Hello,

We fit out hospitals and university labs, and we want a wheeled service robot with two arms to fetch and hand over things beside people. We would take about 40 a year. We aim for a build cost of 45,000 euros each.

It works indoors on hard floors. The base may cover 850 by 600 mm, and the robot may stand no taller than 1,350 mm when lowered, so that people see over it. Benches and shelves differ, so its working height must change by at least 300 mm. It has to move sideways along a bench without turning, drive at 1 m/s and climb ramps of 1 in 12. On our floors one wheel can find the ground 5 mm off the level of the other three. Please stay under 110 kg, for our vans' tail lifts.

Each arm should reach 800 mm from the shoulder and carry 3 kg anywhere in that reach. The hands should take objects up to 70 mm wide and keep hold of them if the power fails. Our own tools have the ISO 9409-1-50-4-M6 pattern and must fit in place of the hand.

People will be within reach. If an arm meets somebody, the robot must feel it and yield, and a hard knock mustn't wreck a joint. We need an emergency stop on the robot and one by radio, and the arms must stop whatever the software does. No cable may hang outside the arms.

The head carries a screen and a camera, and should turn at least 60 degrees to either side.

Our equipment is 36 V. A charge should last an 8-hour shift, and the robot should recharge itself within 12 hours, with nobody plugging it in.

Regards,
Purchasing, Care and Lab Equipment

---

**What the loads come to**

The arm decides most of this robot. I place the grip point 915 mm from the shoulder's bending axis, so 3 kg there gives 3 × 9.81 × 0.915 = 27 N m. The arm's own weight adds about as much again. At the elbow the payload gives 3 × 9.81 × 0.59 = 17 N m, and forearm and hand add about 10.

The robot mustn't tip with both arms stretched forward. About the front wheels, 6 kg of payload at 0.88 m and 14.6 kg of arm at about 0.35 m make 10 kg m. The base alone, 69 kg at 0.25 m, holds against that with 17. Hard braking with the lift up can use up that margin, so the batteries lie at the bottom, and the robot must drive slowly with its arms out. With the lift up and both arms out, the centre of mass lies about 0.11 m behind the front wheels and 0.48 m up. Facing down the ramp, it would have to rise about 5 mm to go over them. From 0.2 m/s even a dead stop can lift it by only 0.2² / (2 × 9.81) = 0.002 m. Each wheel drive is therefore set to 0.2 m/s, and goes faster only while the controller reports the lift down and both arms drawn in. That report is software. If it fails at full speed, the brakes slow the robot by 1.2² / (2 × 0.3) = 2.4 m/s², and even on the level the rear wheels lift from 9.81 × 0.11 / 0.48 = 2.25. A speed limit that doesn't hang on software isn't in the model yet and must be added before release. A brake stop on the ramp with the arms out is to be tested from full speed too.

**Going sideways on an uneven floor**

Two driven wheels with castors are cheaper, but they must turn first. A base of 850 by 600 mm sweeps a 1,040 mm circle as it turns. Four steered wheels would go sideways but need eight motors. Four mecanum wheels need four motors, so I take those: 152 mm across, with fifteen rollers each.

Mecanum wheels steer by the balance of four contact forces, so all four must bear. Sprung wheels would let the robot sway as the arms reach out. Instead the two rear drives sit in an axle that rocks by 1° each way. Over the 445 mm track that takes up 7.8 mm.

Each wheel has a 150 W gearmotor rated at 8 N m. Together they push with 4 × 8 / 0.076 = 420 N. The ramp asks for about 88 N.

**Changing the working height**

Without a lift the arms would have to be 300 mm longer. The payload alone would then load the shoulder with 36 N m instead of 27. A lift of 350 mm costs one motor and keeps the arms short.

A belt could drop the torso if it broke, so I use a 16 × 5 ball screw with a brake on its motor. It lifts 33 kg of torso, head and arms plus 6 kg of payload, or 383 N, against 1,300 N rated. The column is an aluminium extrusion with two size 15 rails. Stretched arms put roughly 170 N m on carriages spaced 196 mm apart, about 430 N on each of the four. Such carriages are rated in kilonewtons.

**Joints that feel a touch**

Motor current is the cheapest measure of force, but gear friction hides a light touch. A stiff torque sensor feels it, yet passes a knock straight to the gear teeth. I put a spring disc between gear and output and measure its twist. It gives 1.5° to 2.8° at peak torque, and two pins then limit it. A second encoder reads the output itself, so the controller can correct the sag.

Seven axes per arm let the elbow move aside while the hand stays put. They use two module diameters: 74 mm for axes 1 to 4 and 68 mm for the wrist, where weight has a long lever. Axes 1 and 2 get a longer gear of 120:1. The motor's 0.54 N m becomes 65 N m before losses, rated at 52 with a peak of 84. Axes 3 and 4 use the same motor at 100:1, wired in delta for 225°/s. That costs torque per ampere: 26 N m rated, 54 peak. The wrist has 14 N m and needs about 10.

A crossed roller bearing in each joint takes the bending, so the spring sees only torque.

**Links and the load path**

Links 2 to 6 are beams milled from 7075-T6, which keeps the arm light. Link 1 carries all the rest on its neck, where I estimate 144 MPa. The aluminium's fatigue limit of 159 would leave only a tenth to spare, and the cover leaves too little room for a thicker neck. So link 1 is milled from quenched and tempered 42CrMo4, with a limit of about 400. That adds 0.86 kg to each arm, but behind axis 2, which needn't lift it.

The shoulder bracket is milled from the same steel. Its strap, 37 mm wide and 10 mm thick, is mostly twisted by the 76 N m of the level, loaded arm. That compares to about √3 × 76,000 / (0.28 × 37 × 10²) = 127 MPa of pull, before the corners add to it.

The torso hangs on a 10 mm aluminium plate with 8 mm side plates. The base is a folded chassis of 4 mm steel, closed by an 8 mm aluminium plate.

**A hand that keeps its grip**

Each finger is a parallelogram with 46 mm links, so the pads stay parallel from 0.5 to 79 mm. Its own gearmotor has a self-locking worm, which holds without power. At 2.5 N m a finger presses with at least 2.5 / 0.046 = 54 N. With friction of 0.3, two pads hold 32 N, and 3 kg weighs 29 N. Once its two covers are off, the gripper comes off the ISO flange whole, by four M6 screws.

**What 40 a year and 45,000 euros allow**

Moulds for over twenty different covers wouldn't pay back at this volume. Arm, torso and head covers are therefore sintered in PA12, with bosses built in. The large base shells are vacuum-formed from ABS over simple tools. Plates are laser-cut, and folded where they need depth. Round joint parts are turned, and holes off their axis follow on the mill.

For the springs, wire-eroded maraging steel would bear more stress. The price aim decides for 42CrMo4, turned, slotted on the mill and hardened. Gears, bearings, motors, brakes, rails, scanners and computer are bought.

**Power and cables**

Two 36 V, 20 Ah packs hold 1,440 Wh. Two contacts on the front charge them at 5 A. A drag chain feeds the torso. Through each arm run two supply cores and a twisted quad, side by side in a tube of 6 mm bore through every joint.

Each arm is fused at 15 A, which is 540 W. That carries any two axes at rated torque and full speed, up to 2 × 26 × 3.93 = 204 W before losses, but not all seven, so the controller shares it out.

The stop line cuts the arm motors' gate supply and brake current in hardware. Wheels and lift run down first, then lose power and brake.

**Building and servicing it**

Each joint is built and tested on the bench. Each arm is then built from the shoulder outward, with one plug per link, and hung on the torso by four screws and two dowels. Column and lift are built on the chassis plate and go into the base with it as one unit. The batteries come last, on a tray that drops out of the belly. The power board's fuses are reached by taking off the front top.

**Check against the brief**

- Base: met, about 750 × 500 mm, from the charging contacts to the rear stop button and over the wheel screws.
- Lowered height: met, 1,145 mm with the head level and about 1,210 with it bowed.
- Change of height: met, 350 mm.
- Mass: not shown yet. The budget is 97 kg; 69 of base and 33 on the lift make 102, against 110. With so little to spare, every piece and cable has to be weighed.
- Sideways travel and speed: met, 900°/s at the wheels is 1.19 m/s, with the lift down and the arms drawn in.
- Ramp and uneven floor: met, 420 N against 88 and 7.8 mm against 5.
- Reach: met, about 925 mm to the fingertips with the hand wide open.
- 3 kg anywhere: met for short movements, 54 N m against a peak of 84, but missed by the motors alone for longer. In a long hold with the forearm level, axis 3 or the elbow needs about 27 N m or a little more, against 26 rated. Axis 2 is just over its rating too, 54 against 52, so its heating is to be tested. For long holds the controller therefore closes the brakes of axes 2 to 4, good for 0.6 × 100 = 60 N m or more, until a touch calls the motors back. Slow work at full reach gets no such rest; how long the motors bear it has to be worked out.
- Grip: met for width, 79 mm, and held by the worm. The friction hold on 3 kg has only a tenth to spare at rated torque, so quick movements with it are to be tested. For such loads the controller closes the fingers at their drives' peak of 4 N m, for 2 × 0.3 × 4 / 0.046 = 52 N; what the worm keeps of it and the harder pinch are to be measured.
- Tool pattern: met, four M6 on a 50 mm circle, a 31.5 mm recess and a 6 mm dowel.
- Yielding to contact and surviving a hard knock: to be tested. A hard stop of 185 N m puts √3 × 185,000 / (0.28 × 37 × 10²) = 309 MPa on the shoulder bracket's strap. Bent S355 plate would be near its yield of 355; the 42CrMo4 yields at 550 or more, even when it is quenched and tempered as a thick block.
- Stops: provided, timing to be tested. Two buttons face the rear. With them alone, only the radio stop would be at hand from the front, so a third is on the chest.
- No outside cables on the arms: met.
- Head: met, 75° each way.
- 36 V: met.
- Eight hours: to be tested. It allows 180 W on average. Computer and electronics can take over 100, and fourteen released arm brakes 56, so the arms must often rest on their brakes. Otherwise less than 24 W are left for all motors. The buyer has to be asked for a usual day's work; if it averages over 180 W, the packs must grow.
- Recharge: missed until the robot has a charging station. 40 Ah at 5 A is 8 hours with the robot off; the slow end of the charge is to be tested. The station needs a 5 A charger and sprung contacts. Their travel, their guard against a touch and the way the robot finds them have to be worked out.
- Cost: not costed. The parts list has to be priced against the 45,000 euros before release. Shared joint modules, sintered covers and milled springs serve it.

The springs are the tightest metal parts, with 1,050 MPa at peak torque. Their fatigue life has yet to be calculated, and they go on the test rig first, together with link 1's neck, whose stress is only estimated.

The model that follows has neither the charging station nor the speed limit that doesn't hang on software, and both hold up its release.

design.py (build123d, millimetres) builds the pieces and their assembly, and ends with product, the parts list, where each made piece names the folder of its shop programs. Its other words: bodies: what moves as one, the first standing still; joins: how the copies of a body hold; joints: a tree, each at 0 in the pose drawn; stops: copies that meet at the end of a range; loops: pins that close a linkage; couples: gears, screws, belts and cables; rolls: how it runs on the floor; cables: drawn only; order: each copy with the way it comes from, and how far; show: about six seconds of the product at work; along: threaded on before the wire is fixed; yearly: how many are made in a year; spec: the ratings, loads, sizes and flows of such a product; drives: what moves each axis; tools: tool points with their payload. Part 1 of 5:

FILE: design.py
"""Wheeled dual-arm service robot: mecanum base, lifting torso, two seven-axis series elastic arms, pan-tilt head."""
import math
from bisect import bisect
from collections import namedtuple
from functools import cache
from itertools import accumulate

from build123d import *


# ---------------------------------------------------------------- sizes: general
CLEAR = {2.5: 2.9, 3: 3.4, 4: 4.5, 5: 5.5, 6: 6.6, 8: 9}  # clearance holes, ISO 273
COUNTERBORE = {2.5: 5.5, 3: 6.5}  # for cap screws, DIN 974-1
PITCH = {2.5: 0.45, 3: 0.5, 4: 0.7, 5: 0.8, 6: 1, 8: 1.25}
PLAY = 0.03  # taken off a spigot that slides into its bore
TIGHT = 0.02  # added to a shaft that is pressed
FLAT = 0.5  # depth of a driving flat
LEAD = 0.3  # lead-in chamfer
EDGE = 0.3  # break of a cut edge that a hand meets
WALL = 2  # sintered covers of the arms
SEAM = 0.4  # gap between two covers

# ---------------------------------------------------------------- sizes: joint modules
# Radii, but for: bore, ring and width of the crossed roller bearing; way, the bore behind it; nut, the thread that clamps it; front and spring, face and
# thickness of the spring; hub_screw and hub_pin, the sizes of the six screws and two dowels on the circle hub; stop, the circle of the overload pins;
# cup, gear and ratio of the gear set; stator, its length; sleeve, the length of a roll module's stand; side and end, the two faces of a barrel
Joint = namedtuple("Joint", "name build r bolt bore ring width way nut front spring out hub hub_screw hub_pin hub_r stop cup gear ratio stator sleeve side barrel end")
LARGE = Joint("Large", "Large", r=37, bolt=33.75, bore=50, ring=66, width=8, way=61, nut=71, front=-6.5, spring=8, out=22.25, hub=9.5, hub_screw=4, hub_pin=4, hub_r=12.5, stop=13.2,
              cup=51, gear=14, ratio=100, stator=19, sleeve=46, side=28, barrel=40.5, end=-61)
LONG = LARGE._replace(build="Long", gear=29, ratio=120, end=-71)  # the large module with a long-cup gear and a stronger spring, for the shoulder
SMALL = Joint("Small", "Small", r=34, bolt=30.75, bore=45, ring=56, width=5, way=53, nut=64, front=-6.5, spring=7.5, out=20, hub=8.5, hub_screw=3, hub_pin=3, hub_r=11, stop=12.4,
              cup=44, gear=14, ratio=100, stator=13, sleeve=41, side=22, barrel=37, end=-61)
# A spring's two slots are alike. The corners of one's middle line, from the hub to the rim; the radii of its three bends; the drills at its two ends; the hole for an overload pin
Slot = namedtuple("Slot", "corners radii ends stop")
SPRING_SLOTS = {"Long": Slot(((11.7, -4), (22.2, 14.2), (-17.4, 13), (-18.4, -13.4), (4.1, -20.2)), (10.7, 7.6, 14.2), (4.4, 3.3), 3.8),
                "Large": Slot(((11.8, -5), (26.2, 14.2), (-17.3, 12.9), (-18.9, -13.4), (8, -19.1)), (11.4, 8, 12.4), (4.8, 2.9), 4.1),
                "Small": Slot(((11.3, -4.8), (18.1, 13.4), (-15.1, 11), (-17.8, -13.8), (7.5, -16.3)), (10, 7, 13.4), (4.9, 2.7), 4.4)}
Z_FACE, Z_BEARING, NIP, NUT_PITCH, RELIEF = -1, -4, 0.2, 0.75, 1.5  # from the output face; housing and cap stop NIP short, so that nut and screws clamp the bearing's rings
Z_SPIGOT, Z_SPLINE, Z_CAM, Z_MOTOR, Z_STATOR, Z_SHOULDER = 8, 6, 1.5, 0, -4, -6  # from the face between gear and motor
WAIST, STATOR_D, PLATE_D, PILOT, PILOT_H = 55, 50, 52, 20, 1.5
SHAFT_END, SHAFT_SEAT, ROTOR_SEAT, SHAFT_BORE, MOTOR_BEARING, BEARING_W = 13, 15, 18, 9.5, 24, 5
TUBE_D, TUBE_BORE, TUBE_LIP, SLEEVE_D, SLEEVE_RIM = 8, 6, 1, 58, 4  # each end of the cable tube lies against a lip
BRAKE_BOLT, BRAKE_H, BRAKE_HUB, BOARD_GAP, BOARD_D, BOARD_HOLE, BOARD_T = 20.5, 8, (-4.5, -0.5), 12, 53, 11, 1.6
CODE_D, CODE_T, CODE_GAP = 30, 2, 1.3  # code discs of the two encoders; their chips, 0.9 high, stand in the gap to the board
CODE_Z = (CODE_GAP - BOARD_GAP, -BOARD_GAP - BOARD_T - CODE_GAP - CODE_T)  # rear faces of the motor's disc and the output's, from the back of the motor housing
# Each code disc is glued on a hub that screws off. Motor's hub: thread, seat and outside, and z of the shaft's shoulder and of the end of the hub's pilot
CODE_PITCH, MOTOR_HUB, MOTOR_HUB_Z, SHAFT_RELIEF = 0.5, (12, 15, 16.4), (-6.6, -6.8), 1
OUTPUT_HUB, OUTPUT_HUB_L, TUBE_NOSE, TUBE_THREAD_L = (10, 16), 5.6, (7.3, 1.5), 7  # seat and flange; length; the tube's end, turned down, and its thread
MOUNT_ANGLES, KEEP_ANGLES, MOUNT_DOWEL = (45, 135, 225, 315), (0, 180), 270
LINK_ANGLES, CAP_ANGLES, OUTPUT_DOWEL, JOINT_DOWEL = (-30, 0, 30, 150, 180, 210), (90, 270), 240, 3
HUB_ANGLES, PIN_ANGLES, STOP_ANGLES, BRAKE_ANGLES = range(10, 360, 60), (100, 280), (40, 220), (90, 210, 330)
KEEP_SINK, CAP_SINK = 2.6, 3.2  # depth of the counterbores in motor housing and output cap
HUB_PIN_L, HUB_SCREW_L, BOSS_T, SPRING_SLOT = 10, 10, 4, 1.6
PIN_FLOAT = 0.2  # the second hub dowel has so much room in the spring, inward and outward
SENSOR_D, SENSOR_WAY, SENSOR_T, TARGET_T, SENSOR_GAP, SEAL_NIP = 20, 7.4, 1.8, 1.2, 0.5, 0.25
DRIVE_PLUGS, PLUG_R, PAD_PITCH = {"link": 60, "tube": 21, "sensor": 125, "brake": 170, "phases": 270}, 19, 3.5  # where the leads meet the drive board: angles, seen from the output

# ---------------------------------------------------------------- sizes: arms. A link lies along x and bends about z
SHOULDER, SHOULDER_OUT, SHOULDER_DOWN = (153, -52, 745), 18, 31
LINK_1, UPPER_ARM, FOREARM, ROLL_SEAM, HAND = 200, 325, 325, 190, 136
SHOULDER_OFFSET, ELBOW_OFFSET = 15, -20
FLANGE_T, EYE_T, BRACKET_R = 7, {1: 10, 2: 14, 4: 8, 6: 8}, 6.5  # eyes by axis
ARM_RANGES = [(-240, 60), (-65, 140), (-150, 150), (-140, 65), (-150, 150), (-140, 140), (-150, 150)]
ARM_POSES = {"left": (-71, 103, 29, -131, 10, -94, 95), "right": (-38, -5, -90, -81, 10, -8, 90)}
ARM_SIZES = [LONG] * 2 + [LARGE] * 2 + [SMALL] * 3
ARM_DRIVES = [(52, 84, 110)] * 2 + [(26, 54, 225)] * 2 + [(14, 26, 225)] * 3  # rated, peak, speed
SIDE_H, BARREL_EDGE, CAP_R = 14, 22, 29  # side plate's cover over the output face; round end of a barrel; round cap
# Rows of a cover: x, y from, y to, z from, z to, fullness
ARM_ROWS = {
    1: [(1, -41, 41, -41, 41, 2), (55, -42.5, 42.5, -42, 42, 2.1), (105, -38, 38, -33, 42, (2.9, 2.1)), (145, -30, 31, -12, 41.8, (4.6, 2.2)), (185, -21, 31, 12, 41.5, (5, 2.4))],
    2: [(8, -19, 26, -50, 10, 2.3), (45, -28, 28, -53, 17, 2.3), (72, -34, 34, -49, 27, 2.2), (102, -41, 41, -44, 40.5, 2.05), (150, -44.5, 44.5, -44.5, 44, 2), (ROLL_SEAM - 0.5, -44, 44, -44, 44, 2)],
    3: [(0.5, -44, 44, -44, 44, 2), (35, -42.5, 42.5, -45, 41, 2), (70, -38, 37, -49, 31, 2.2), (98, -33, 28, -53, 19, 2.3), (127, -30, 13, -50, 10, 2.3)],
    4: [(12, -32, 17, 12, 41.5, (5, 2.4)), (48, -29, 27, -6, 41.8, (4.6, 2.2)), (78, -34, 34, -25, 40.5, (2.9, 2.1)), (106, -38.5, 38.5, -38, 39.5, 2.1), (150, -40, 40, -40, 40, 2), (ROLL_SEAM - 0.5, -39, 39, -39, 39, 2)],
    5: [(0.5, -39, 39, -39, 39, 2), (30, -37.5, 37.5, -44, 35, 2.1), (60, -33, 33, -52, 20, 2.3), (88, -28, 28, -57, 0, 2.4), (125, -22, 22, -56, -12, 2.4)],
    6: [(14, -19, 19, -2, 34.5, (3.4, 2)), (34, -25, 25, -20, 35, (3.2, 2)), (52, -36.5, 36.5, -36.5, 36.7, 2.05), (66, -36.6, 36.6, -36.6, 36.6, 2), (HAND - 22, -36.4, 36.4, -36.4, 36.4, 2)],
}
PITCH_AT = {1: (LINK_1, SHOULDER_OFFSET), 2: (0, SHOULDER_OFFSET), 3: (UPPER_ARM - ROLL_SEAM, ELBOW_OFFSET), 4: (0, ELBOW_OFFSET), 5: (FOREARM - ROLL_SEAM, 0), 6: (0, 0)}
# Brackets. Half width of the beam and radius of the flange; the beam seen from the side as x, z and corner radius;
# where it widens toward the bending axis as x of the knee, x, y from and y to of the neck; how far inside the round end's rim each flank aims
BEAM, FLANGE_R = {1: 14, 2: 16, 3: 14, 4: 16, 5: 12, 6: 14}, {1: 31, 2: 37, 3: 31, 4: 34, 5: 31, 6: 34}
BEAM_SIDES = {1: [(0, -14), (75, -14, 20), (140, 10, 10), (154, 28, 6), (240, 28), (240, 38), (120, 38, 20), (45, 14, 20), (0, 14)],
              2: [(106, -16), (93, -16, 10), (66, -35.5, 10), (-40, -35.5), (-40, -21.5), (41, -21.5, 6), (56, 6, 10), (74, 16, 10), (106, 16)],
              3: [(0, -14.5), (180, -14.5), (180, -6.5), (94, -6.5, 6), (80, 14, 10), (0, 14)],
              4: [(112, -16), (84, -16, 15), (57, 12, 10), (46, 28, 6), (-40, 28), (-40, 38), (56, 38, 15), (98, 16, 10), (112, 16)],
              5: [(0, -28), (22, -28, 10), (52, -44, 10), (110, -44), (110, -20), (180, -20), (180, -12), (103, -12), (103, -32), (72, -32, 8), (52, -14, 10), (0, -14)],
              6: [(58, 13), (47, 13, 3), (42, 22, 6), (-40, 22), (-40, 30), (38, 30, 10), (46, 27.5, 6), (58, 27.5)]}
BEAM_NECKS = {1: (108, 152, -19, 20.5), 2: (56, 40, -16, 22), 3: (78, 95, -24, 14), 4: (62, 48, -18, 16)}
NECK_INSETS = {1: (6, 15), 2: (12, 12), 3: (12, 12), 4: (12, 12)}
# The beams are hollow: x at which the bore ends, x of the window through which the lead leaves it; and the groove that takes the lead on to the axis
BEAM_BORES, WINDOW_D = {1: (70, 62), 2: (76, 80), 3: (62, 58), 4: (84, 88)}, 17
LEAD_HOLES = {5: 68, 6: 39}  # the wrist's short beams are solid; a lead and its plug cross each at this x, through a slot as long as the window
GROOVES, GROOVE_W, GROOVE_DEPTH = {1: [(116, 0), (140, 0), (180, SHOULDER_OFFSET), PITCH_AT[1]], 4: [(62, 0), (28, -15)], 6: [(LEAD_HOLES[6], 0), (-30, 0)]}, 7, 3
LINK_PLUG, PLUG_FROM, PLUG_SEATS = (21, 15, 5.5), 6.5, {2: (51, -35.5, -1), 3: (82, -14.5, -1), 5: (30, -14, 1)}  # mated; its pocket's distance from the axis; or its seat's x, z and way
BEAM_PLUG = (126, 0)  # link 1's plug lies in the deep part of the beam, clear of the neck that carries the whole arm
EYE_LINKS, CABLE_WAY, REAR_RECESS, LANE_FLOOR = (2, 3, 5), 25, 1.5, -30.5
SIDE_PLATE_R, PLATE_SEAT = {1: 33, 4: 33, 6: 29}, {1: 7, 4: 7, 6: 5.5}  # the seat is the height of the screws' heads over the output face
CLOCK = {1: -90, 2: -90, 3: 45, 4: 90, 5: 0, 6: 90, 7: 135}  # each module is turned so that a driver reaches its screws
COVER_SCREWS = {1: [(28, 9.5), (100, 20)], 2: [(63, -18), (90, -11)], 3: [(28, -10), (70, -6)], 4: [(68, 20), (95, -11)], 5: [(20, -21), (44, -28)], 6: [(43, 24)]}
BOSS_D, BOSS_BORE, BOSS_FLOOR = 8.8, 6.2, 2.5

# ---------------------------------------------------------------- sizes: gripper, z along the tool from its flange
TOOL_D, TOOL_T, TOOL_BOLT, TOOL_RECESS, TOOL_RECESS_DEPTH, TOOL_SCREW = 63, 8, 25, 31.5, 6, 6  # ISO 9409-1-50-4-M6
PALM_D, PALM_T, POST_X, POST_TOP, FINGER_W = 64, 5, (22, 29.5), 52, 24
CRANK_X, FOLLOWER_X, PIVOT_Z, FINGER_LINK, LINK_T, LINK_W, LINK_GAP, PIN_D, SQUARE = 11.25, 25.75, 47, 46, 2.5, 8, 0.5, 3, 5
FINGER_ANGLE, FINGER_RANGE = 33, (-5, 50)
TIP_LENGTH, TIP_W, TIP_FACE, PAD_T, PAD_L = 55, 18, -5, 2, 34
GRIPPER_R, GRIPPER_TOP, SERVO_SCREWS, GRIPPER_SCREW_Z = 35.5, 57, (20, 36), 28
GRIPPER_SEAM_Z, GRIPPER_DIMPLE, DIMPLE_Z = 39, (14, 5), 3

# ---------------------------------------------------------------- sizes: wheels, z along the axle
WHEEL_R, WHEELBASE, TRACK = 76, 508, 445
ROLLERS, ROLLER_AT, ROLLER_L, AXLE_D, AXLE_L = 15, 66.5, 46, 4, 60
PLATE_T, PLATE_IN, PLATE_R, PLATE_BORE, PLATE_BOLT, TAB_AT, TAB_R, TAB_BEND = 3, 22.5, 59, 72, 41, 23.5, 4.5, 3
FINGER_EDGE, FINGER_NOTCH, FINGER_ROOT_R = [(52, -11, 0), (65, 1, 6), (ROLLER_AT + TAB_R, 2.5, 3)], 7.5, 1.5  # a finger's free edge as x, y and corner; y of its other edge
HUB_D, HUB_WEB, WHEEL_SHAFT, KEY_W = 90, (-20, -2), 14, 5
PLATE_ANGLES, WHEEL_HAND = (0, 72, 144, 216, 288), 1  # the hand of the front left wheel

# ---------------------------------------------------------------- sizes: base
BASE_L, BASE_W, BASE_BOW, BASE_CORNER, SHELL_T, DRAFT = 720, 464, 27, 75, 3, 3
TUB_Z, TUB_TUCK, WELL_R, WELL_X = (28, 178), 26, 85, 193
LID_TOP, GAP_TOP, CORE, DECK_Z, DECK_T, DECK_FRONT = 190, 211, (330, 560, 90), 269, 10, -112
CHASSIS_T, CHASSIS_W, CHASSIS_L, CHASSIS_TOP, CHASSIS_LIP, TOP_T = 4, 362, 590, 170, 208, 8
FLOOR_Z, TOP_Z = TUB_Z[0] + SHELL_T + CHASSIS_T, CHASSIS_TOP + TOP_T
POSTS = [(side * x, y) for x, y in ((110, -235), (140, -135), (140, 55), (110, 235)) for side in (-1, 1)]
LIP_SCREWS = [(x, y) for y in (-200, 0, 200) for x in (-197, 197)]
TUB_SCREWS = [(x, y) for y in (-280, 280) for x in (-120, 120)]
# The belly tray drops out on a stand, with batteries, contactors, converter, switch and stop receiver: opening in the chassis floor, tray, its screws
HATCH, TRAY, TRAY_T, TRAY_SCREWS = (329, (-187, 202)), (340, (-208, 223)), 6, [(x, y) for y in (-198, 213) for x in (-125, 125)]
TRAY_TOP = FLOOR_Z - CHASSIS_T
DRIVE_BOLT, DRIVE_L, SCANNERS, SCANNER_BOLT = 26, 150, [(-156, -286), (156, 286)], 24
DOCK_W, DOCK_H, DOCK_Z, GUARD, GUARD_Y, STRIP_L, STRIP_Z = 52, 72, 121, (246, 52, 26), -184, 430, 221
GUARD_ENDS, TOP_DIMPLE, TOP_DIMPLE_AT = 18, (26, 1.5), (122, -318)  # the guard's height at its ends; the round recess in the front top
EDGE_DOTS, EDGE_DOT_Z, EDGE_DOT = (-268, -254), DECK_Z + 3.5, (3, 3)  # two small holes in the left edge of the front top: y; z; diameter and depth
OPENING = (-40, 144, 150)  # way for the column through lid, upper shell and deck: y from, y to, width
WELL = (-262, -120, 196)  # way through lid and upper shell to the power board, whose fuses are changed with the front top off
# The rear axle rocks, so that all four wheels bear. Its channel: width, sheet, underside, top at the ends; its end plates: width, z from, z to
ROCKER, ROCKER_END, ROCKER_PIVOT, ROCKER_PIN, ROCK = (80, 3, 41, 92), (88, 38, 122), 96, 12, 1
HANGER, HANGER_SCREWS, BUSH = (32, 71.6, 12), [(x, WHEELBASE / 2 + y) for x in (-9, 9) for y in (-24, 24)], (14, 12, 20, 1)  # x, y, depth under the pin; outside, length, flange and its thickness
# Units on the belly tray and on the chassis floor: x, y, size
TRAY_UNITS = {"Battery": [((x, 0), (96, 330, 112)) for x in (-115, 115)], "Contactor": [((x, 8), (44, 46, 58)) for x in (-28, 28)], "Converter": [((0, 160), (110, 56, 36))],
              "Network switch": [((0, -148), (70, 38, 26))], "Stop receiver": [((0, -72), (66, 44, 28))]}
FLOOR_UNITS = {"Inertial unit": [((0, -210), (40, 14, 12))]}
PLATE_UNITS = {"Braking resistor": [((120, -190), (28, 50, 16))]}  # the chassis plate is its heat sink
UNITS = TRAY_UNITS | FLOOR_UNITS | PLATE_UNITS
ANTENNA, ANTENNAS = (80, 20, 1), [(x, -328) for x in (-60, 60)]  # on the floor of the upper shell, in the plastic nose ahead of all metal: the network's and the wireless stop's
EAR_L, EAR_T, BUTTON_Z, ISOLATOR_D = 12, 2.6, 241, 25
BOARD_WAYS, SWITCH_WAY = [(x, y) for x in (-82, 82) for y in (-226, -192)], (0, 178)  # through the chassis plate
POWER_BOARD, POWER_AT, POWER_HOLES = (124, 134), (0, -191), [(x, y) for x in (-57, 57) for y in (-62, 62)]
POWER_PLUGS = {"right battery": (-48, 50), "left battery": (-48, 36), "isolator feed": (-9, 43), "isolator return": (-34, 12), "contactor feed": (-12, 12), "contactor return": (12, 12), "dock": (-52, -20),
               "torso drives": (48, 49), "rear left wheel": (51, 32), "rear right wheel": (51, 21), "lift": (51, 10), "front left wheel": (51, -1), "front right wheel": (51, -12),
               "power button": (-12, -27), "converter": (-40, -34), "stop receiver": (4, -27), "torso logic": (52, -44), "braking resistor": (52, -26),
               "front scanner": (-26, -58), "network": (-13, -58), "right strip": (0, -58), "left strip": (13, -58), "rear scanner": (26, -58)}

# ---------------------------------------------------------------- sizes: lift
STROKE, LEAD_SCREW, SCREW_Y = 350, 5, 96
COLUMN_W, COLUMN_Y, COLUMN_TOP, CHANNEL_W, COLUMN_WEB = 130, (70, 140), 812, 62, 6
SEAT_STOCK = 1  # the extrusion stands so much proud of the faces that are milled in one setting: rail seats and the pad for the top bearing
COLUMN_PORTS = [(x, y) for x in (-48, 48) for y in (89, 131)]
RAIL_W, RAIL_X, RAIL_Z, RAIL_PITCH, CARRIAGE_Z, CARRIAGE_HOLES = 15, 48, (186, 806), 60, (226, 422), 26
RAIL_HOLES = list(range(RAIL_Z[0] + 10, RAIL_Z[1], RAIL_PITCH))
RAIL_SCREWS = RAIL_HOLES[::2]
MAST_W, MAST_Y, MAST_Z = 140, (36, 46), (194, 826)
STOOL_H, MOTOR_PILOT, STOOL_BORE, LOCK_NUT = 42, 25, 21, (12, 17, 8)  # the lock nut's thread, flats and height
COUPLING, COUPLING_HUB, JAW, CLAMP_X = (20, 28), 10, (6, 7), -7.3  # its outside and length; a hub's length; width and length of the jaws; where the clamp screws pass the axis
FIXED_Z, COUPLING_Z = TOP_Z + STOOL_H, TOP_Z + 1
LOCK_Z = FIXED_Z - 3  # the end of the fixed bearing's sleeve
NUT_Z, NUT_BLOCK_H, NUT_BORE, NUT_BOLT, NUT_SCREWS = 262, 34, 29, 19, [(x, z) for x in (-14, 14) for z in (8, 26)]
BUFFER_H, FIXED_H, MOTOR_SCREWS = 10, 22, [(x, y) for x in (-19, 19) for y in (-19, 19)]
LOOSE_Z, LOOSE_T = NUT_Z + NUT_BLOCK_H + STROKE + BUFFER_H, 16
COVER, COVER_Y, COVER_TOP, COVER_T, SLEEVE_Z = (196, 204, 40), 51, 655, 1.5, (290, 666)
SLEEVE, FOOT_TAB = (187, 195, 35.5), (30, 15, 1.5)  # width, depth, corner; width, length, relief
SLEEVE_SCREWS, COVER_FEET = [(COVER_Y + y, z) for y in (-10, 10) for z in (335, 485)], [(x, COVER_Y + y) for y in (-40, 40) for x in (-106, 106)]  # the front half's first
MAST_UNITS = {"Junction box": (345, (128, 76, 50)), "Computer": (575, (116, 150, 44)), "Speaker": (752, (64, 64, 26))}  # height of the middle, size
# The drag chain stands in front of the mast: its radius and depth; an end bracket's size, tab and holes; the top of the moving bracket; the post under the fixed one
CHAIN_R, CHAIN_D, CHAIN_END, CHAIN_TAB, CHAIN_HOLES, CHAIN_Z = 58, 18, (22, 20), (28, 3), (-30, -42), 380
CHAIN_Y = MAST_Y[0] - MAST_UNITS["Junction box"][1][2] - CHAIN_END[0] / 2
CHAIN_POST, CHAIN_POST_X, CHAIN_POST_TOP = (30, 12), CHAIN_END[0] / 2 - CHAIN_R, CHAIN_Z + STROKE / 2
CHAIN_POST_SCREWS = [(CHAIN_POST_X + x, CHAIN_Y) for x in (7, 23)]
PLATE_WAYS = [*BOARD_WAYS, SWITCH_WAY, (-CHAIN_R - 2, CHAIN_Y)]

# ---------------------------------------------------------------- sizes: torso
SIDE_T, SIDE_Y, SIDE_Z0, SIDE_SCREWS, NECK_PLATE_T = 8, (-46, 104), 682, (310, 390, 455, 698, 768), 6
TAIL_Y, TAIL_Z = 32, 296  # each side plate runs down the edge of the mast as its rib
PANEL_SCREW_Z, CHEST_SCREWS, FLANK_SCREWS, BACK_SCREWS, NECK_SCREWS, COLLAR_SCREWS = 690, (-22, 2), (60, 94), (704, 780), (-30, 80), [(-45, 100), (45, 100)]
STRAP_W, STRAP_T, STRAP_BEND, STRAP_BLEND, FOOT_L, FOOT_HOLES = 37, EYE_T[1], 12, 5.5, 91, [(u, v) for u in (72, 85) for v in (-10, 10)]
FOOT_DOWELS, DOWEL_D = [(56, v) for v in (-12, 12)], 6
SHOULDER_PLUG = (72, 773)  # y and z of an arm's plug on the side plate, under the shoulder cover
TORSO_WALL, PANEL_PROUD = 2.5, 2
BACK_STOP_Z, BACK_STOP_SEAT, VENTS = 745, (186, 191.5), range(636, 706, 10)  # the second stop button; vents for the computer
CHEST_STOP_Z, CHEST_STOP_SEAT = 700, (-98, -92.5)  # the third stop button
# Rows: z, x from, x to, y from, y to, fullness (back, front)
TORSO_ROWS = [(500, -112, 112, -78, 166, (3.6, 3.3)), (580, -116, 116, -88, 173, (3.6, 3.1)), (690, -123, 123, -95, 190, (3.2, 3)), (770, -124, 124, -86, 185, (3, 3.3)), (815, -120, 120, -71, 160, (3, 3.4)), (856, -106, 106, -54, 130, (2.8, 2.8))]
CHEST_LINE = [(-120, 815, 0), (-30, 815, 0), (-30, 734, 14), (42, 700, 24), (32, 480, 0), (-120, 480, 0)]  # y, z, corner
CHEST_TOP_W, CHEST_FRONT = 196, [(0, 812, 24), (4, 740, 20), (45, 712, 0), (45, 470, 0)]  # flare, z, corner
BACK_LINE = [(220, 806, 0), (132, 806, 20), (116, 620, 200), (136, 522, 14), (220, 522, 0)]
SHOULDER_ROWS = [(-186, -50, -8, -66, -28, 2), (-150, -56, 28, -68, 8, 2.1), (-105, -52, 44, -62, 34, 2.1), (-55, -45, 44.5, -49, 43, 2), (-0.5, -41.5, 41.5, -41.5, 41.5, 2)]  # along axis 1, y outward
NECK_Y, NECK_R, COLLAR_Z, COLLAR_SLOPE = 30, 58, 836, 7
COLLAR_BAND, COLLAR_PROUD = (10, 35), 1.2  # the raised band down each side of the collar: y from and to
COLLAR_ROWS = [(812, -132, 132, -82, 146, 2.7), (842, -119, 119, -70, 131, 2.6), (880, -86, 86, -47, 108, 2.2), (911, -61.5, 61.5, -31.5, 91.5, 2)]

# ---------------------------------------------------------------- sizes: neck and head
PAN_D, PAN_H, PAN_SCREWS, PAN_HOLES = 64, 46, [(26, 0), (0, 26), (-26, 0), (0, -26)], [(-17, 0), (17, 0), (-9, 16), (9, 16)]
TILT_AT, TILT_SERVO, HORN_X, HORN_BOLT, CHEEK_X, SHEET_T = (0, -15, 985), (44, 34, 48), 24, 6.5, 63, 3
YOKE_T, YOKE_BEND = 5, 7.5
PAN_RANGE, TILT_RANGE = (-75, 75), (-45, 60)
NECK_ROWS = [(912, -58, 58, -28, 88, 2), (942, -58, 58, -28, 88, 2), (962, -59, 59, -41, 93, 2.1), (988, -60, 60, -53, 99, 2.2), (1014, -57, 57, -40, 101, 2.2), (1040, -48, 48, 16, 99, 2.1), (1062, -26, 26, 56, 88, 2)]
NECK_SEAM_Z, SEAM_GROOVE = 955, (1.2, 0.6)  # width and depth of a seam that is only a groove
FACE_AT, FACE_TILT = (0, -63, 1053), 20
# Rows: depth behind the face, x from, x to, height from, height to, fullness
HEAD_ROWS = [(0, -80, 80, -70, 86, 5), (9, -90, 90, -80, 95, 4.6), (30, -96, 96, -86, 108, 4.4), (75, -106, 106, -70, 122, 4.2), (130, -119, 119, -30, 135, 4), (202, -124, 124, 40, 139, 3.4)]
ARCH_LINE = [(-66, 958), (-48, 985), (-15, 1032), (18, 1068), (62, 1089), (120, 1087), (190, 1078)]  # y, z
EAR_X, EAR_Y, EAR_LIGHT_X, EAR_LIGHT_Z = 72, 46, 86, 1104
NOTCH = (104, 110, 196)  # half width, half length and centre of the notch between the ears
BEZEL, SCREEN, CAMERA, CAMERA_Z, CHEEK_LIGHT = (148, 124), (122, 98), (56, 15), 77, (89, -24, 14, 28)
BEZEL_T, BEZEL_EDGE, BEZEL_CORNERS = 2.5, 1.2, (14, 28)  # the upper corners and the lower
CHIN_SLOT, CHIN_SLOT_Z, CHIN_SLOT_DEPTH = (96, 3), -67, 1.2  # the groove under the bezel, from the middle of the face
FRAME_DEPTH, FRAME_SCREWS = 15, [(x, z) for x in (-50, 50) for z in (-56, 68)]
SCREEN_SCREWS, CAMERA_SCREWS = [(x, z) for x in (-40, 40) for z in (-30, 30)], [(-18, CAMERA_Z), (18, CAMERA_Z)]
SERVO_BACK_SCREWS, NECK_COVER_SCREWS = [(x, z) for x in (-14, 14) for z in (-7, 9)], [(3, -17), (3, 17)]  # from the tilt axis


# ---------------------------------------------------------------- modelling helpers
def sin(angle):
    return math.sin(math.radians(angle))


def cos(angle):
    return math.cos(math.radians(angle))


def polar(r, angles):
    return [(r * cos(a), r * sin(a)) for a in angles]


def across(axis, at=0):
    """The plane across an axis; its coordinates are (y, z) for x, (z, x) for y and (x, y) for z."""
    return {"x": Plane.YZ, "y": Plane.ZX, "z": Plane.XY}[axis].offset(at)


def turn(profile, mode=Mode.ADD, at=Location()):
    """Revolves an outline of (r, z) points about z."""
    with BuildSketch(Plane.XZ) as outline:
        Polygon(*profile, align=None)
    add(revolve(outline.sketch, Axis.Z, mode=Mode.PRIVATE).moved(at), mode=mode)


def tube(inner, outer, z0, z1, lead=0):
    """The outline of a ring between two diameters, with lead-in chamfers outside."""
    a, b = inner / 2, outer / 2
    return [(a, z0), (b - lead, z0), (b, z0 + lead), (b, z1 - lead), (b - lead, z1), (a, z1)] if lead else [(a, z0), (b, z0), (b, z1), (a, z1)]


def rounds(spots, d, start, end, axis="z", mode=Mode.ADD):
    """Cylinders of diameter d from start to end along an axis, or along the normal of a plane."""
    plane = axis.offset(min(start, end)) if isinstance(axis, Plane) else across(axis, min(start, end))
    with BuildSketch(plane) as circles:
        with Locations(*spots):
            Circle(d / 2)
    extrude(circles.sketch, abs(end - start), dir=plane.z_dir, mode=mode)


def holes(spots, d, start, end, axis="z"):
    rounds(spots, d, start, end, axis, Mode.SUBTRACT)


def tapped(spots, d, mouth, depth, axis="z"):
    """Blind threads from the face at mouth, with the tap drill three pitches further; depth is signed."""
    holes(spots, d, mouth, mouth + depth, axis)
    holes(spots, round(d - PITCH[d], 2), mouth, mouth + depth + math.copysign(3 * PITCH[d], depth), axis)


def countersunk(spots, d, face, depth):
    """Clearance holes down from a face, or up with a negative depth, for ISO 10642 heads."""
    for x, y in spots:
        turn([(0, 0), (1.12 * d, 0), (CLEAR[d] / 2, math.copysign(1.12 * d - CLEAR[d] / 2, -depth)), (CLEAR[d] / 2, -depth), (0, -depth)], Mode.SUBTRACT, Pos(x, y, face))


def block(x, y, z, r=0, axis="z", mode=Mode.ADD):
    """A block between pairs of coordinates, its edges along one axis rounded."""
    u, v, w = {"x": (y, z, x), "y": (z, x, y), "z": (x, y, z)}[axis]
    with BuildSketch(across(axis, min(w))) as outline:
        with Locations((sum(u) / 2, sum(v) / 2)):
            RectangleRounded(abs(u[1] - u[0]), abs(v[1] - v[0]), r) if r else Rectangle(abs(u[1] - u[0]), abs(v[1] - v[0]))
    extrude(outline.sketch, abs(w[1] - w[0]), dir=across(axis).z_dir, mode=mode)


def both(size, middle=0):
    return (middle - size / 2, middle + size / 2)


def outline(points, r=0):
    """A polygon as a sketch; a point's third number, or else r, rounds its corner."""
    with BuildSketch() as shape:
        Polygon(*[p[:2] for p in points], align=None)
        for p in points:
            if radius := (p[2] if len(p) > 2 else r):
                fillet(shape.vertices().sort_by_distance((p[0], p[1], 0))[0], radius)
    return shape.sketch


def prism(sketch, start, end, axis="z", mode=Mode.ADD):
    plane = axis.offset(min(start, end)) if isinstance(axis, Plane) else across(axis, min(start, end))
    return extrude(plane * sketch, abs(end - start), dir=plane.z_dir, mode=mode)


def largest(part):
    """The piece itself, without the offcuts that trimming leaves."""
    return max(part.solids(), key=lambda s: s.volume)


def section(x, y0, y1, z0, z1, above, below):
    """A closed outline across x. Fullness 2 is an ellipse, 6 nearly square."""
    y, half, mid, edges = (y0 + y1) / 2, (y1 - y0) / 2, (z0 + z1) / 2, []
    for high, power in ((z1 - mid, above), (z0 - mid, below)):
        turns = [k * math.pi / 200 for k in range(201)]
        fine = [(y + half * math.copysign(abs(math.cos(t)) ** (2 / power), math.cos(t)), mid + high * (math.sin(t) ** (2 / power) if 0 < k < 200 else 0)) for k, t in enumerate(turns)]
        run = [0, *accumulate(math.dist(a, b) for a, b in zip(fine, fine[1:]))]
        spots = [(bisect(run, s := run[-1] * k / 12) - 1, s) for k in range(1, 12)]
        points = [fine[0], *([a + (b - a) * (s - run[i]) / (run[i + 1] - run[i]) for a, b in zip(fine[i], fine[i + 1])] for i, s in spots), fine[-1]]
        ways = [Vector(0, 0, math.copysign(run[-1] / 12, way * high)) for way in (1, -1)]
        edges.append(Edge.make_spline([Vector(x, *p) for p in points], ways, parameters=list(range(13)), scale=False))
    return Wire(edges)


def even(rows, count):
    """Rows at even steps, on curves that pass through the given ones and never overshoot them."""
    steps = [math.hypot(b[0] - a[0], max(abs(v - u) for u, v in zip(a[1:5], b[1:5]))) for a, b in zip(rows, rows[1:])]
    rates = [[(v - u) / h for u, v in zip(a, b)] for a, b, h in zip(rows, rows[1:], steps)]
    slopes = [rates[0], *([2 * p * q / (p + q) if p * q > 0 else 0 for p, q in zip(a, b)] for a, b in zip(rates, rates[1:])), rates[-1]]
    out = []
    for i in range(count):
        s, k = i * sum(steps) / (count - 1), 0
        while k < len(steps) - 1 and s > steps[k]:
            s, k = s - steps[k], k + 1
        t, h = s / steps[k], steps[k]
        out.append([(1 + 2 * t) * (1 - t) ** 2 * a + t * (1 - t) ** 2 * h * p + t * t * (3 - 2 * t) * b + t * t * (t - 1) * h * q for a, b, p, q in zip(rows[k], rows[k + 1], slopes[k], slopes[k + 1])])
    return out


def body(rows, wall=0, ends=(-1, 1), at=Plane.XY, sections=14):
    """A smooth solid along x through rows. With wall, the room inside it, its two ends moved along x by ends."""
    rows = even([(*r[:5], *(r[5] if isinstance(r[5], tuple) else (r[5], r[5]))) for r in rows], sections)
    if wall:
        pairs = [(rows[max(k - 1, 0)], rows[min(k + 1, len(rows) - 1)]) for k in range(len(rows))]
        rows = [[r[0], *(r[i] + wall * math.hypot(1, (b[i] - a[i]) / (b[0] - a[0])) * (1 if i % 2 else -1) for i in range(1, 5)), *r[5:]] for r, (a, b) in zip(rows, pairs)]
        rows[0][0] += ends[0]
        rows[-1][0] += ends[1]
    return Solid.make_loft([at * section(*r) for r in rows])


UPRIGHT = Plane(origin=(0, 0, 0), x_dir=(0, 0, 1), z_dir=(0, 1, 0))  # lays rows up along z, with their widths on x and y


# ---------------------------------------------------------------- standard parts; cap screws are class 12.9, and every machine screw goes in with medium thread locker
HEADS = {"ISO4762": {2.5: (4.5, 2.5), 3: (5.5, 3), 4: (7, 4), 5: (8.5, 5), 6: (10, 6), 8: (13, 8)},
         "ISO7380": {2.5: (4.7, 1.5), 3: (5.7, 1.65), 4: (7.6, 2.2), 5: (9.5, 2.75), 6: (10.5, 3.3)}, "FLANGED": {3: (6.9, 1.65)}, "TAPPING": {2.9: (5.5, 2.4)}}
SCREW_NAMES = {"ISO4762": "Cap screw", "ISO7380": "Button screw", "ISO10642": "Countersunk screw", "TAPPING": "Tapping screw"}


@cache
def make_screw(kind, d, length):
    r = d / 2
    with BuildPart() as screw:
        if kind == "ISO10642":
            top, head = 0, [(r, -0.62 * d), (1.12 * d, 0)]
        else:
            wide, top = HEADS[kind][d]
            head = [(r, 0), (wide / 2, 0), *([(wide / 2, 0.9 * top), (0.45 * wide, top)] if kind == "ISO4762" else [(wide / 2, 0.15 * top), (0.4 * wide, 0.65 * top), (0.24 * wide, top)])]
        turn([(0, -length), (0.78 * r, -length), (r, 0.12 * d - length), *head, (0, top)])
        with BuildSketch(Plane.XY.offset(top)):
            RegularPolygon(d * (0.45 if kind == "ISO4762" else 0.36), 6)
        extrude(amount=-0.4 * d, mode=Mode.SUBTRACT)
    return screw.part


@cache
def make_ring(inner, outer, height):
    """Bearing rings, washers, seals, encoder rings and dowels, standing on z = 0."""
    with BuildPart() as ring:
        turn(tube(inner, outer, 0, height))
    return ring.part


@cache
def make_flatted_ring(inner, outer, height):
    """A hub whose bore has a driving flat on +x."""
    with BuildPart() as ring:
        turn(tube(inner, outer, 0, height))
        block((inner / 2 - FLAT + PLAY, inner / 2 + 0.5), both(0.7 * inner), (0, height))
    return ring.part


@cache
def make_bearing_ring(bore, outside, width, outer):
    """One ring of a sealed ball bearing; the seals belong to the outer one."""
    a, b, r = (bore + 0.32 * (outside - bore)) / 2, (outside - 0.32 * (outside - bore)) / 2, outside / 2
    with BuildPart() as ring:
        turn([(b, 0), (r, 0), (r, width), (b, width), (b, width - 0.3), (a + 0.05, width - 0.3), (a + 0.05, 0.3), (b, 0.3)] if outer else tube(bore, 2 * a, 0, width))
    return ring.part


@cache
def make_locknut(d=4, flats=7, high=5):
    with BuildPart() as nut:
        with BuildSketch():
            RegularPolygon(flats / 2, 6, major_radius=False)
        extrude(amount=0.64 * high)
        turn([(0, 0.64 * high), (0.47 * flats, 0.64 * high), (0.4 * flats, high), (0, high)])
        holes([(0, 0)], d, 0, high)
    return nut.part


@cache
def make_standoff(flats, d, length, stud):
    """A hexagon standoff on z = 0, tapped above, with a stud below."""
    with BuildPart() as standoff:
        with BuildSketch():
            RegularPolygon(flats / 2, 6, major_radius=False)
        extrude(amount=length)
        rounds([(0, 0)], d, -stud, 0)
        holes([(0, 0)], d, length - min(length - 2, 2.5 * d), length)
    return standoff.part


# ---------------------------------------------------------------- joint modules
def flex(j):
    """z of the face between spring and flexspline, from the output face."""
    return j.front - j.spring


def motor_face(j):
    """z of the face between gear and motor, from the output face."""
    return flex(j) - j.gear


def back(j):
    """z of the motor housing's rear face, from its front."""
    return Z_STATOR - j.stator - 7


def mount_depth(j):
    return 10 if j is LONG else 6


def nut_thread(j, male):
    """From and to of the thread between joint housing and bearing nut."""
    return (Z_BEARING - (NIP if male else RELIEF), Z_BEARING - j.width)


def joint_housing_profile(j, relief=True):
    rear, seat, way, crest, (front, ring) = motor_face(j) + Z_SPLINE, j.ring / 2, j.way / 2, j.nut / 2, nut_thread(j, True)
    groove = [(crest, ring), (crest - 0.6, ring), (crest - 0.6, ring - RELIEF)] if relief else [(crest, ring - RELIEF)]
    return [(way + LEAD, rear), (j.r - LEAD, rear), (j.r, rear + LEAD), (j.r, ring - RELIEF), *groove[::-1], (crest, front - 0.5), (crest - 0.5, front), (seat + LEAD, front),
            (seat, front - LEAD), (seat, ring), (way, ring), (way, rear + LEAD)]


def joint_housing(j):
    """Seats the crossed roller bearing; the mounting screws end in it."""
    rear = motor_face(j) + Z_SPLINE
    with BuildPart() as housing:
        turn(joint_housing_profile(j))
        tapped(polar(j.bolt, MOUNT_ANGLES), 3, rear, mount_depth(j))
        tapped(polar(j.bolt, KEEP_ANGLES), 2.5, rear, 6)
    return housing.part


def bearing_nut_profile(j, bore=None):
    """bore is the thread's, if it is wanted as it is before the thread is cut."""
    lip, root, (start, end) = j.bore / 2 + 4, j.nut / 2, nut_thread(j, False)
    inside = [(bore / 2, Z_BEARING), (bore / 2, end)] if bore else [(root + 0.1, Z_BEARING), (root + 0.1, start), (root, start), (root, end)]
    return [(j.r - LEAD, end), (j.r, end + LEAD), (j.r, Z_FACE - LEAD), (j.r - LEAD, Z_FACE), (lip + LEAD, Z_FACE), (lip, Z_FACE - LEAD), (lip, Z_BEARING), *inside]


def spanner_holes(j):
    return polar(j.r - 3.5, KEEP_ANGLES)


def bearing_nut(j):
    """Clamps the bearing's outer ring against the arm's tilting moment, and carries the seal; two holes take a pin spanner."""
    with BuildPart() as nut:
        turn(bearing_nut_profile(j))
        holes(spanner_holes(j), 2.5, Z_FACE - 2, Z_FACE)
    return nut.part


def motor_housing_profile(j):
    b, waist, seat, stator = back(j), (WAIST - PLAY) / 2, MOTOR_BEARING / 2, STATOR_D / 2 + TIGHT
    return [(10.5, b), (waist - 0.5, b), (waist, b + 0.5), (waist, Z_SHOULDER), (j.r - LEAD, Z_SHOULDER), (j.r, Z_SHOULDER + LEAD), (j.r, Z_MOTOR - LEAD), (j.r - LEAD, Z_MOTOR),
            (PLATE_D / 2 + LEAD, Z_MOTOR), (PLATE_D / 2, Z_MOTOR - LEAD), (PLATE_D / 2, Z_MOTOR - 3), (stator + LEAD, Z_MOTOR - 3), (stator, Z_MOTOR - 3 - LEAD), (stator, b + 7),
            (23.5, b + 7), (23.5, b + 6.5), (seat + LEAD, b + 6.5), (seat, b + 6.5 - LEAD), (seat, b + 1), (10.5, b + 1)]


def keep_recesses(j):
    """The counterbores of the two screws that keep a module together; each runs out through the flange's rim."""
    with BuildSketch() as recesses:
        for middle, end in zip(polar(j.r, KEEP_ANGLES), polar(j.bolt, KEEP_ANGLES)):
            SlotCenterPoint(middle, end, COUNTERBORE[2.5])
    return recesses.sketch


def motor_housing(j):
    """A cup for the stator and the rear bearing. Its waist is the module's pilot; a dowel leads the gear's torque through its flange into the link."""
    with BuildPart() as housing:
        turn(motor_housing_profile(j))
        holes(polar(j.bolt, MOUNT_ANGLES), CLEAR[3], Z_SHOULDER, Z_MOTOR)
        holes(polar(j.bolt, KEEP_ANGLES), CLEAR[2.5], Z_SHOULDER, Z_MOTOR)
        prism(keep_recesses(j), Z_SHOULDER, Z_SHOULDER + KEEP_SINK, mode=Mode.SUBTRACT)
        holes(polar(j.bolt, [MOUNT_DOWEL]), JOINT_DOWEL - TIGHT, Z_SHOULDER, Z_MOTOR)
        holes(polar(BRAKE_BOLT, BRAKE_ANGLES), 2.5, back(j), back(j) + 6.5)
        holes(polar(BRAKE_BOLT, [270]), 5, back(j), back(j) + 6.5)  # way for the phase leads
    return housing.part


def sensor_floor(j):
    return j.front + TARGET_T + SENSOR_GAP + SENSOR_T


def output_cap_profile(j):
    flange, seat, recess, bore, pilot, end = j.bore / 2 + 2, (j.bore - TIGHT) / 2, SENSOR_D / 2 + 0.2, TUBE_D / 2 + TIGHT, (PILOT - PLAY) / 2, j.front + NIP
    way, lip = TUBE_BORE / 2, PILOT_H - TUBE_LIP
    return [(recess, end), (seat - LEAD, end), (seat, end + LEAD), (seat, Z_BEARING), (flange - 0.4, Z_BEARING), (flange, Z_BEARING + 0.8), (flange, -LEAD), (flange - LEAD, 0), (pilot, 0),
            (pilot, PILOT_H - LEAD), (pilot - LEAD, PILOT_H), (way + 0.6, PILOT_H), (way, PILOT_H - 0.6), (way, lip), (bore, lip), (bore, sensor_floor(j) + LEAD), (bore + LEAD, sensor_floor(j)), (recess, sensor_floor(j))]


def output_cap(j):
    """With the rim of the spring it clamps the bearing's inner ring; a dowel leads the torque from the rim through it into the link. It carries the two overload pins."""
    with BuildPart() as cap:
        turn(output_cap_profile(j))
        holes(polar(j.out, LINK_ANGLES + CAP_ANGLES), CLEAR[3], j.front, 0)
        holes(polar(j.out, CAP_ANGLES), COUNTERBORE[3], -CAP_SINK, 0)
        holes(polar(j.out, [OUTPUT_DOWEL]) + polar(j.stop, STOP_ANGLES), JOINT_DOWEL - TIGHT, j.front, 0)
        holes([(SENSOR_WAY, 0)], 2, j.front, PILOT_H)  # way for the twist sensor's lead, potted after wiring
    return cap.part


def spring_profile(j, stock=0):
    """The spring stands in the bearing's bore; stock is left on that seat for grinding."""
    flange, seat, ring, bore = j.bore / 2 + 2, (j.bore + TIGHT / 2) / 2 + stock, Z_BEARING - j.width + stock, SHAFT_BORE / 2
    return [(bore, flex(j)), (flange, flex(j)), (flange, ring), (seat, ring), (seat, j.front - LEAD - stock), (seat - LEAD - stock, j.front), (bore, j.front)]


def spring_slot(j):
    with BuildSketch() as slot:
        with BuildLine():
            FilletPolyline(*SPRING_SLOTS[j.build].corners, radius=SPRING_SLOTS[j.build].radii)
            offset(amount=SPRING_SLOT / 2)
        make_face()
    return slot.sketch


def slot_ends(j):
    """Places and diameters of the holes in which a spring's slots end; each runs into the edge of an arm without a step."""
    slot = SPRING_SLOTS[j.build]
    for end, before, d in zip(slot.corners[::4], slot.corners[1::2], slot.ends):
        x, y, _ = Vector(end) + (Vector(before) - Vector(end)).normalized().rotate(Axis.Z, 90) * (d - SPRING_SLOT) / 2
        yield [(x, y), (-x, -y)], d


def pin_slot(j):
    """The oblong hole for the hub's second dowel: tight across, where the torque bears, and free along the line of the two dowels."""
    with BuildSketch() as slot:
        with PolarLocations(j.hub, 1, PIN_ANGLES[1]):
            SlotCenterToCenter(2 * PIN_FLOAT, j.hub_pin)
    return slot.sketch


def spring_disc(j):
    """The elastic element: two slots leave two curved arms between hub and rim, whose twist measures the joint's torque. Six screws and two solid dowels hold the hub.
    Long, large and small give 3200, 1570 and 530 N m/rad: 1.5, 2 and 2.8 deg at peak torque, at 1050 MPa. At 1.2 times that the hub meets the overload pins, short of yield."""
    with BuildPart() as spring:
        turn(spring_profile(j))
        with BuildSketch(Plane.XY.offset(flex(j))):
            with PolarLocations(0, 2):
                add(spring_slot(j))
        extrude(amount=j.spring, mode=Mode.SUBTRACT)
        for spots, d in slot_ends(j):
            holes(spots, d, flex(j), j.front)
        holes(polar(j.stop, STOP_ANGLES), SPRING_SLOTS[j.build].stop, flex(j), j.front)
        holes(polar(j.hub, HUB_ANGLES), j.hub_screw, flex(j), j.front)
        holes(polar(j.hub, PIN_ANGLES[:1]), j.hub_pin, flex(j), j.front)
        prism(pin_slot(j), flex(j), j.front, mode=Mode.SUBTRACT)
        holes(polar(j.out, LINK_ANGLES + CAP_ANGLES), 3, flex(j), j.front)
        holes(polar(j.out, [OUTPUT_DOWEL]), JOINT_DOWEL + PLAY, flex(j), j.front)
    return spring.part


def shaft_thread(j):
    """From and to of the thread at the rotor shaft's rear end."""
    return (back(j) + CODE_Z[0], back(j) + MOTOR_HUB_Z[0] - SHAFT_RELIEF)

def rotor_shaft_profile(j, relief=True):
    b, end, seat, rotor, bore = back(j), (SHAFT_END - 2 * TIGHT) / 2, (SHAFT_SEAT + TIGHT / 2) / 2, ROTOR_SEAT / 2 - TIGHT, SHAFT_BORE / 2
    (tip, last), crest, neck, stop = shaft_thread(j), MOTOR_HUB[0] / 2, b + MOTOR_HUB_Z[0], b + BRAKE_HUB[1]
    groove = [(crest, last), (crest - 0.35, last), (crest - 0.35, neck), (crest, neck)] if relief else [(crest, neck)]
    return [(bore, tip), (crest - 0.35, tip), (crest, tip + 0.35), *groove, (end, neck + 0.5), (end, stop), (seat - LEAD, stop), (seat, stop + LEAD), (seat, b + 6.5), (rotor, b + 6.5),
            (rotor, Z_MOTOR - BEARING_W), (seat, Z_MOTOR - BEARING_W), (seat, Z_CAM - LEAD), (seat - LEAD, Z_CAM), (end, Z_CAM), (end, Z_SPIGOT - LEAD), (end - LEAD, Z_SPIGOT), (bore, Z_SPIGOT)]


def rotor_flats(j):
    """The rotor shaft's two flats, each from its free end to its shoulder."""
    return [(Z_SPIGOT, Z_CAM), (back(j) + MOTOR_HUB_Z[0], back(j) + BRAKE_HUB[1])]


def rotor_shaft(j):
    """Flats drive the wave generator, whose play retaining compound takes up, and the brake disc, which the code hub clamps."""
    with BuildPart() as shaft:
        turn(rotor_shaft_profile(j))
        for span in rotor_flats(j):
            block((SHAFT_END / 2 - FLAT, SHAFT_END), both(SHAFT_END), span, mode=Mode.SUBTRACT)
    return shaft.part


def motor_code_hub_profile(core=MOTOR_HUB[0]):
    """z = 0 on the motor housing; core is the thread's bore."""
    (rear, front), pilot, seat, r, shoulder = (CODE_Z[0], BRAKE_HUB[0]), SHAFT_END / 2, MOTOR_HUB[1] / 2 - TIGHT, MOTOR_HUB[2] / 2, CODE_Z[0] + CODE_T
    return [(core / 2, rear), (seat - LEAD, rear), (seat, rear + LEAD), (seat, shoulder), (r, shoulder), (r, front - LEAD), (r - LEAD, front), (pilot + LEAD, front), (pilot, front - LEAD),
            (pilot, MOTOR_HUB_Z[1]), (core / 2, MOTOR_HUB_Z[1])]


PEG_SLOT = (2, 1)  # width and depth


@cache
def make_motor_code_hub():
    """Centres on the rotor shaft and draws the brake disc against the shaft's shoulder; a slot takes a peg spanner.
    The disc's flat carries the brake's torque, so the thread, drawn to 3 N m with low-strength thread locker, turns only the code disc, either way."""
    with BuildPart() as hub:
        turn(motor_code_hub_profile())
        block(both(2 * MOTOR_HUB[2]), both(PEG_SLOT[0]), (CODE_Z[0], CODE_Z[0] + PEG_SLOT[1]), mode=Mode.SUBTRACT)
    return hub.part


def output_code_hub_profile(threaded=True):
    """z = 0 on the cable tube's end."""
    way, core, seat, flange, end = TUBE_BORE / 2, (TUBE_D - CODE_PITCH) / 2, OUTPUT_HUB[0] / 2 - TIGHT, OUTPUT_HUB[1] / 2, OUTPUT_HUB_L
    bore = [(TUBE_D / 2, end), (TUBE_D / 2, 2 * CODE_PITCH), (core, 2 * CODE_PITCH)] if threaded else [(core, end)]
    return [(way + 0.6, -TUBE_LIP), (flange, -TUBE_LIP), (flange, 0), (seat, 0), (seat, end - LEAD), (seat - LEAD, end), *bore, (core, 0), (way, 0), (way, 0.6 - TUBE_LIP)]


PEG_HOLES, PEG_D = polar(6.5, KEEP_ANGLES), 1.5


@cache
def make_output_code_hub():
    """A cap nut whose lip stops on the cable tube's end, and so sets the disc's gap; two holes take a pin spanner, and low-strength thread locker keeps it."""
    with BuildPart() as hub:
        turn(output_code_hub_profile())
        holes(PEG_HOLES, PEG_D, -TUBE_LIP, 0)
    return hub.part


def motor_sleeve_profile(j, waist=True):
    bore, end, top = WAIST / 2 + PLAY, Z_SHOULDER - j.sleeve, Z_SHOULDER
    spool = [(j.r, end + SLEEVE_RIM), (SLEEVE_D / 2, end + SLEEVE_RIM), (SLEEVE_D / 2, top - SLEEVE_RIM), (j.r, top - SLEEVE_RIM)] * waist
    return [(bore + LEAD, end), (j.r - LEAD, end), (j.r, end + LEAD), *spool, (j.r, top - LEAD), (j.r - LEAD, top), (bore + LEAD, top), (bore, top - LEAD), (bore, end + LEAD)]


def motor_sleeve(j):
    """A spool on which a roll module stands clear of its bracket, with a dowel in each rim."""
    with BuildPart() as sleeve:
        turn(motor_sleeve_profile(j))
        holes(polar(j.bolt, MOUNT_ANGLES), CLEAR[3], Z_SHOULDER - j.sleeve, Z_SHOULDER)
        holes(polar(j.bolt, [MOUNT_DOWEL]), JOINT_DOWEL + PLAY, Z_SHOULDER - j.sleeve, Z_SHOULDER)
    return sleeve.part


def bearing_plate_profile():
    rim, seat = (PLATE_D - PLAY) / 2, MOTOR_BEARING / 2
    return [(seat + LEAD, Z_MOTOR - BEARING_W), (14.5, Z_MOTOR - BEARING_W), (14.5, Z_MOTOR - 3), (rim - LEAD, Z_MOTOR - 3), (rim, Z_MOTOR - 3 + LEAD), (rim, Z_MOTOR + 1 - LEAD),
            (rim - LEAD, Z_MOTOR + 1), (10.5, Z_MOTOR + 1), (10.5, Z_MOTOR), (seat, Z_MOTOR), (seat, Z_MOTOR - BEARING_W + LEAD)]


def tube_mouth(j):
    """z of the cable tube's rear end, from the output face."""
    return motor_face(j) + back(j) + CODE_Z[1]


def tube_thread(j):
    """From and to of the thread for the output's code hub."""
    return (tube_mouth(j) + TUBE_NOSE[1] + (TUBE_D - TUBE_NOSE[0]) / 2, tube_mouth(j) + TUBE_THREAD_L)


def cable_tube_profile(j):
    """Keeps the twisting cores off the rotor, and carries the output's code disc; its ends are countersunk and tumbled smooth."""
    bore, r, nose, rear, front = TUBE_BORE / 2, TUBE_D / 2, TUBE_NOSE[0] / 2, tube_mouth(j), PILOT_H - TUBE_LIP
    return [(bore + 0.2, rear), (nose, rear), (nose, rear + TUBE_NOSE[1]), (r, tube_thread(j)[0]), (r, front - LEAD), (r - LEAD, front), (bore + 0.2, front), (bore, front - 0.2), (bore, rear + 0.2)]


def turned(profile):
    with BuildPart() as piece:
        turn(profile)
    return piece.part


@cache
def make_bearing_plate():
    return turned(bearing_plate_profile())


def at_plug(name, out=0, along=0):
    """A place on the drive board beside a plug's; the board lies face down, so x is mirrored."""
    angle, r = DRIVE_PLUGS[name], PLUG_R + out
    return (along * sin(angle) - r * cos(angle), r * sin(angle) + along * cos(angle))


@cache
def make_drive_board():
    with BuildPart() as board:
        turn(tube(BOARD_HOLE, BOARD_D, 0, BOARD_T))
        holes([at_plug(name, 0, along) for name in ("link", "tube") for along in both(2 * PAD_PITCH)], 2.15, 0, BOARD_T)  # plated, for the supply's cores
        holes(polar(BRAKE_BOLT, BRAKE_ANGLES), 2.7, 0, BOARD_T)
        holes(polar(BRAKE_BOLT, [270]), 5, 0, BOARD_T)
    return board.part


@cache
def make_circular_spline(j):
    with BuildPart() as spline:
        spigot = (j.way - PLAY) / 2
        turn([(PLATE_D / 2, Z_MOTOR), (j.r, Z_MOTOR), (j.r, Z_SPLINE), (spigot, Z_SPLINE), (spigot, Z_SPIGOT), (j.cup / 2 + 0.1, Z_SPIGOT), (j.cup / 2 + 0.1, Z_MOTOR + 1), (PLATE_D / 2, Z_MOTOR + 1)])
        holes(polar(j.bolt, MOUNT_ANGLES), CLEAR[3], Z_MOTOR, Z_SPLINE)
        holes(polar(j.bolt, KEEP_ANGLES), CLEAR[2.5], Z_MOTOR, Z_SPLINE)
        holes(polar(j.bolt, [MOUNT_DOWEL]), JOINT_DOWEL + PLAY, Z_MOTOR, Z_SPLINE)
    return spline.part


@cache
def make_flexspline(j):
    with BuildPart() as cup:
        r, top, mouth = j.cup / 2, flex(j), motor_face(j) + Z_CAM
        turn([(5, top - BOSS_T), (r - 0.6, top - BOSS_T), (r - 0.6, mouth), (r, mouth), (r, top - 3.4), (j.hub_r, top - 3.4), (j.hub_r, top), (6, top), (6, top - 3.5), (5, top - 3.5)])
        holes(polar(j.hub, HUB_ANGLES), CLEAR[j.hub_screw], top - BOSS_T, top)
        holes(polar(j.hub, PIN_ANGLES), j.hub_pin, top - BOSS_T, top)
    return cup.part


@cache
def make_brake():
    """Coil, springs and armature in one ring, with three posts for the drive board; z = 0 on the motor housing."""
    with BuildPart() as brake:
        turn([(8.5, -BRAKE_H), (23.5, -BRAKE_H), (23.5, 0), (17.5, 0), (17.5, -2.2), (8.5, -2.2)])
        rounds(polar(BRAKE_BOLT, BRAKE_ANGLES), 5.5, -BOARD_GAP, -BRAKE_H)
        holes(polar(BRAKE_BOLT, BRAKE_ANGLES), CLEAR[2.5], -BOARD_GAP, 0)
        holes(polar(BRAKE_BOLT, [270]), 5, -BRAKE_H, 0)
    return brake.part


@cache
def make_brake_disc():
    with BuildPart() as disc:
        add(make_flatted_ring(SHAFT_END, 16, BRAKE_HUB[1] - BRAKE_HUB[0]).moved(Pos(0, 0, BRAKE_HUB[0])))
        turn(tube(15, 34, -1.9, -0.5))
    return disc.part


@cache
def make_stator(j):
    return make_ring(30.6, STATOR_D, j.stator)


@cache
def make_rotor(j):
    return make_ring(ROTOR_SEAT, 29.6, j.stator - 5)


@cache
def make_wave_generator(j):
    """Its middle is sunk under the heads of the hub's screws."""
    with BuildPart() as cam:
        add(make_flatted_ring(SHAFT_END, j.cup - 1.4, 6))
        holes([(0, 0)], 2 * (j.hub + j.hub_screw + 0.5), 5.4, 6)
    return cam.part


@cache
def make_hub_pin(j):
    """Ground to m6, a hundredth over its size."""
    return make_ring(0, j.hub_pin + TIGHT / 2, HUB_PIN_L)


@cache
def make_roller_ring(j, outer):
    """One ring of the crossed roller bearing."""
    pitch = (j.bore + j.ring) / 2
    return make_ring(pitch + 0.7, j.ring, j.width) if outer else make_ring(j.bore, pitch - 0.7, j.width)


@cache
def make_lip_seal(j):
    """Drawn free: the output cap opens its lip."""
    lip, r = j.bore / 2 + 2 - SEAL_NIP, j.bore / 2 + 4
    return turned([(lip, 1), (r - 1, 0), (r, 0), (r, 2.5), (r - 0.8, 2.5), (lip, 1.4)])


@cache
def make_large_joint_housing():
    return joint_housing(LARGE)


@cache
def make_large_motor_housing():
    return motor_housing(LARGE)


@cache
def make_large_output_cap():
    return output_cap(LARGE)


@cache
def make_large_spring_disc():
    return spring_disc(LARGE)


@cache
def make_large_rotor_shaft():
    return rotor_shaft(LARGE)


@cache
def make_large_bearing_nut():
    return bearing_nut(LARGE)


@cache
def make_large_motor_sleeve():
    return motor_sleeve(LARGE)
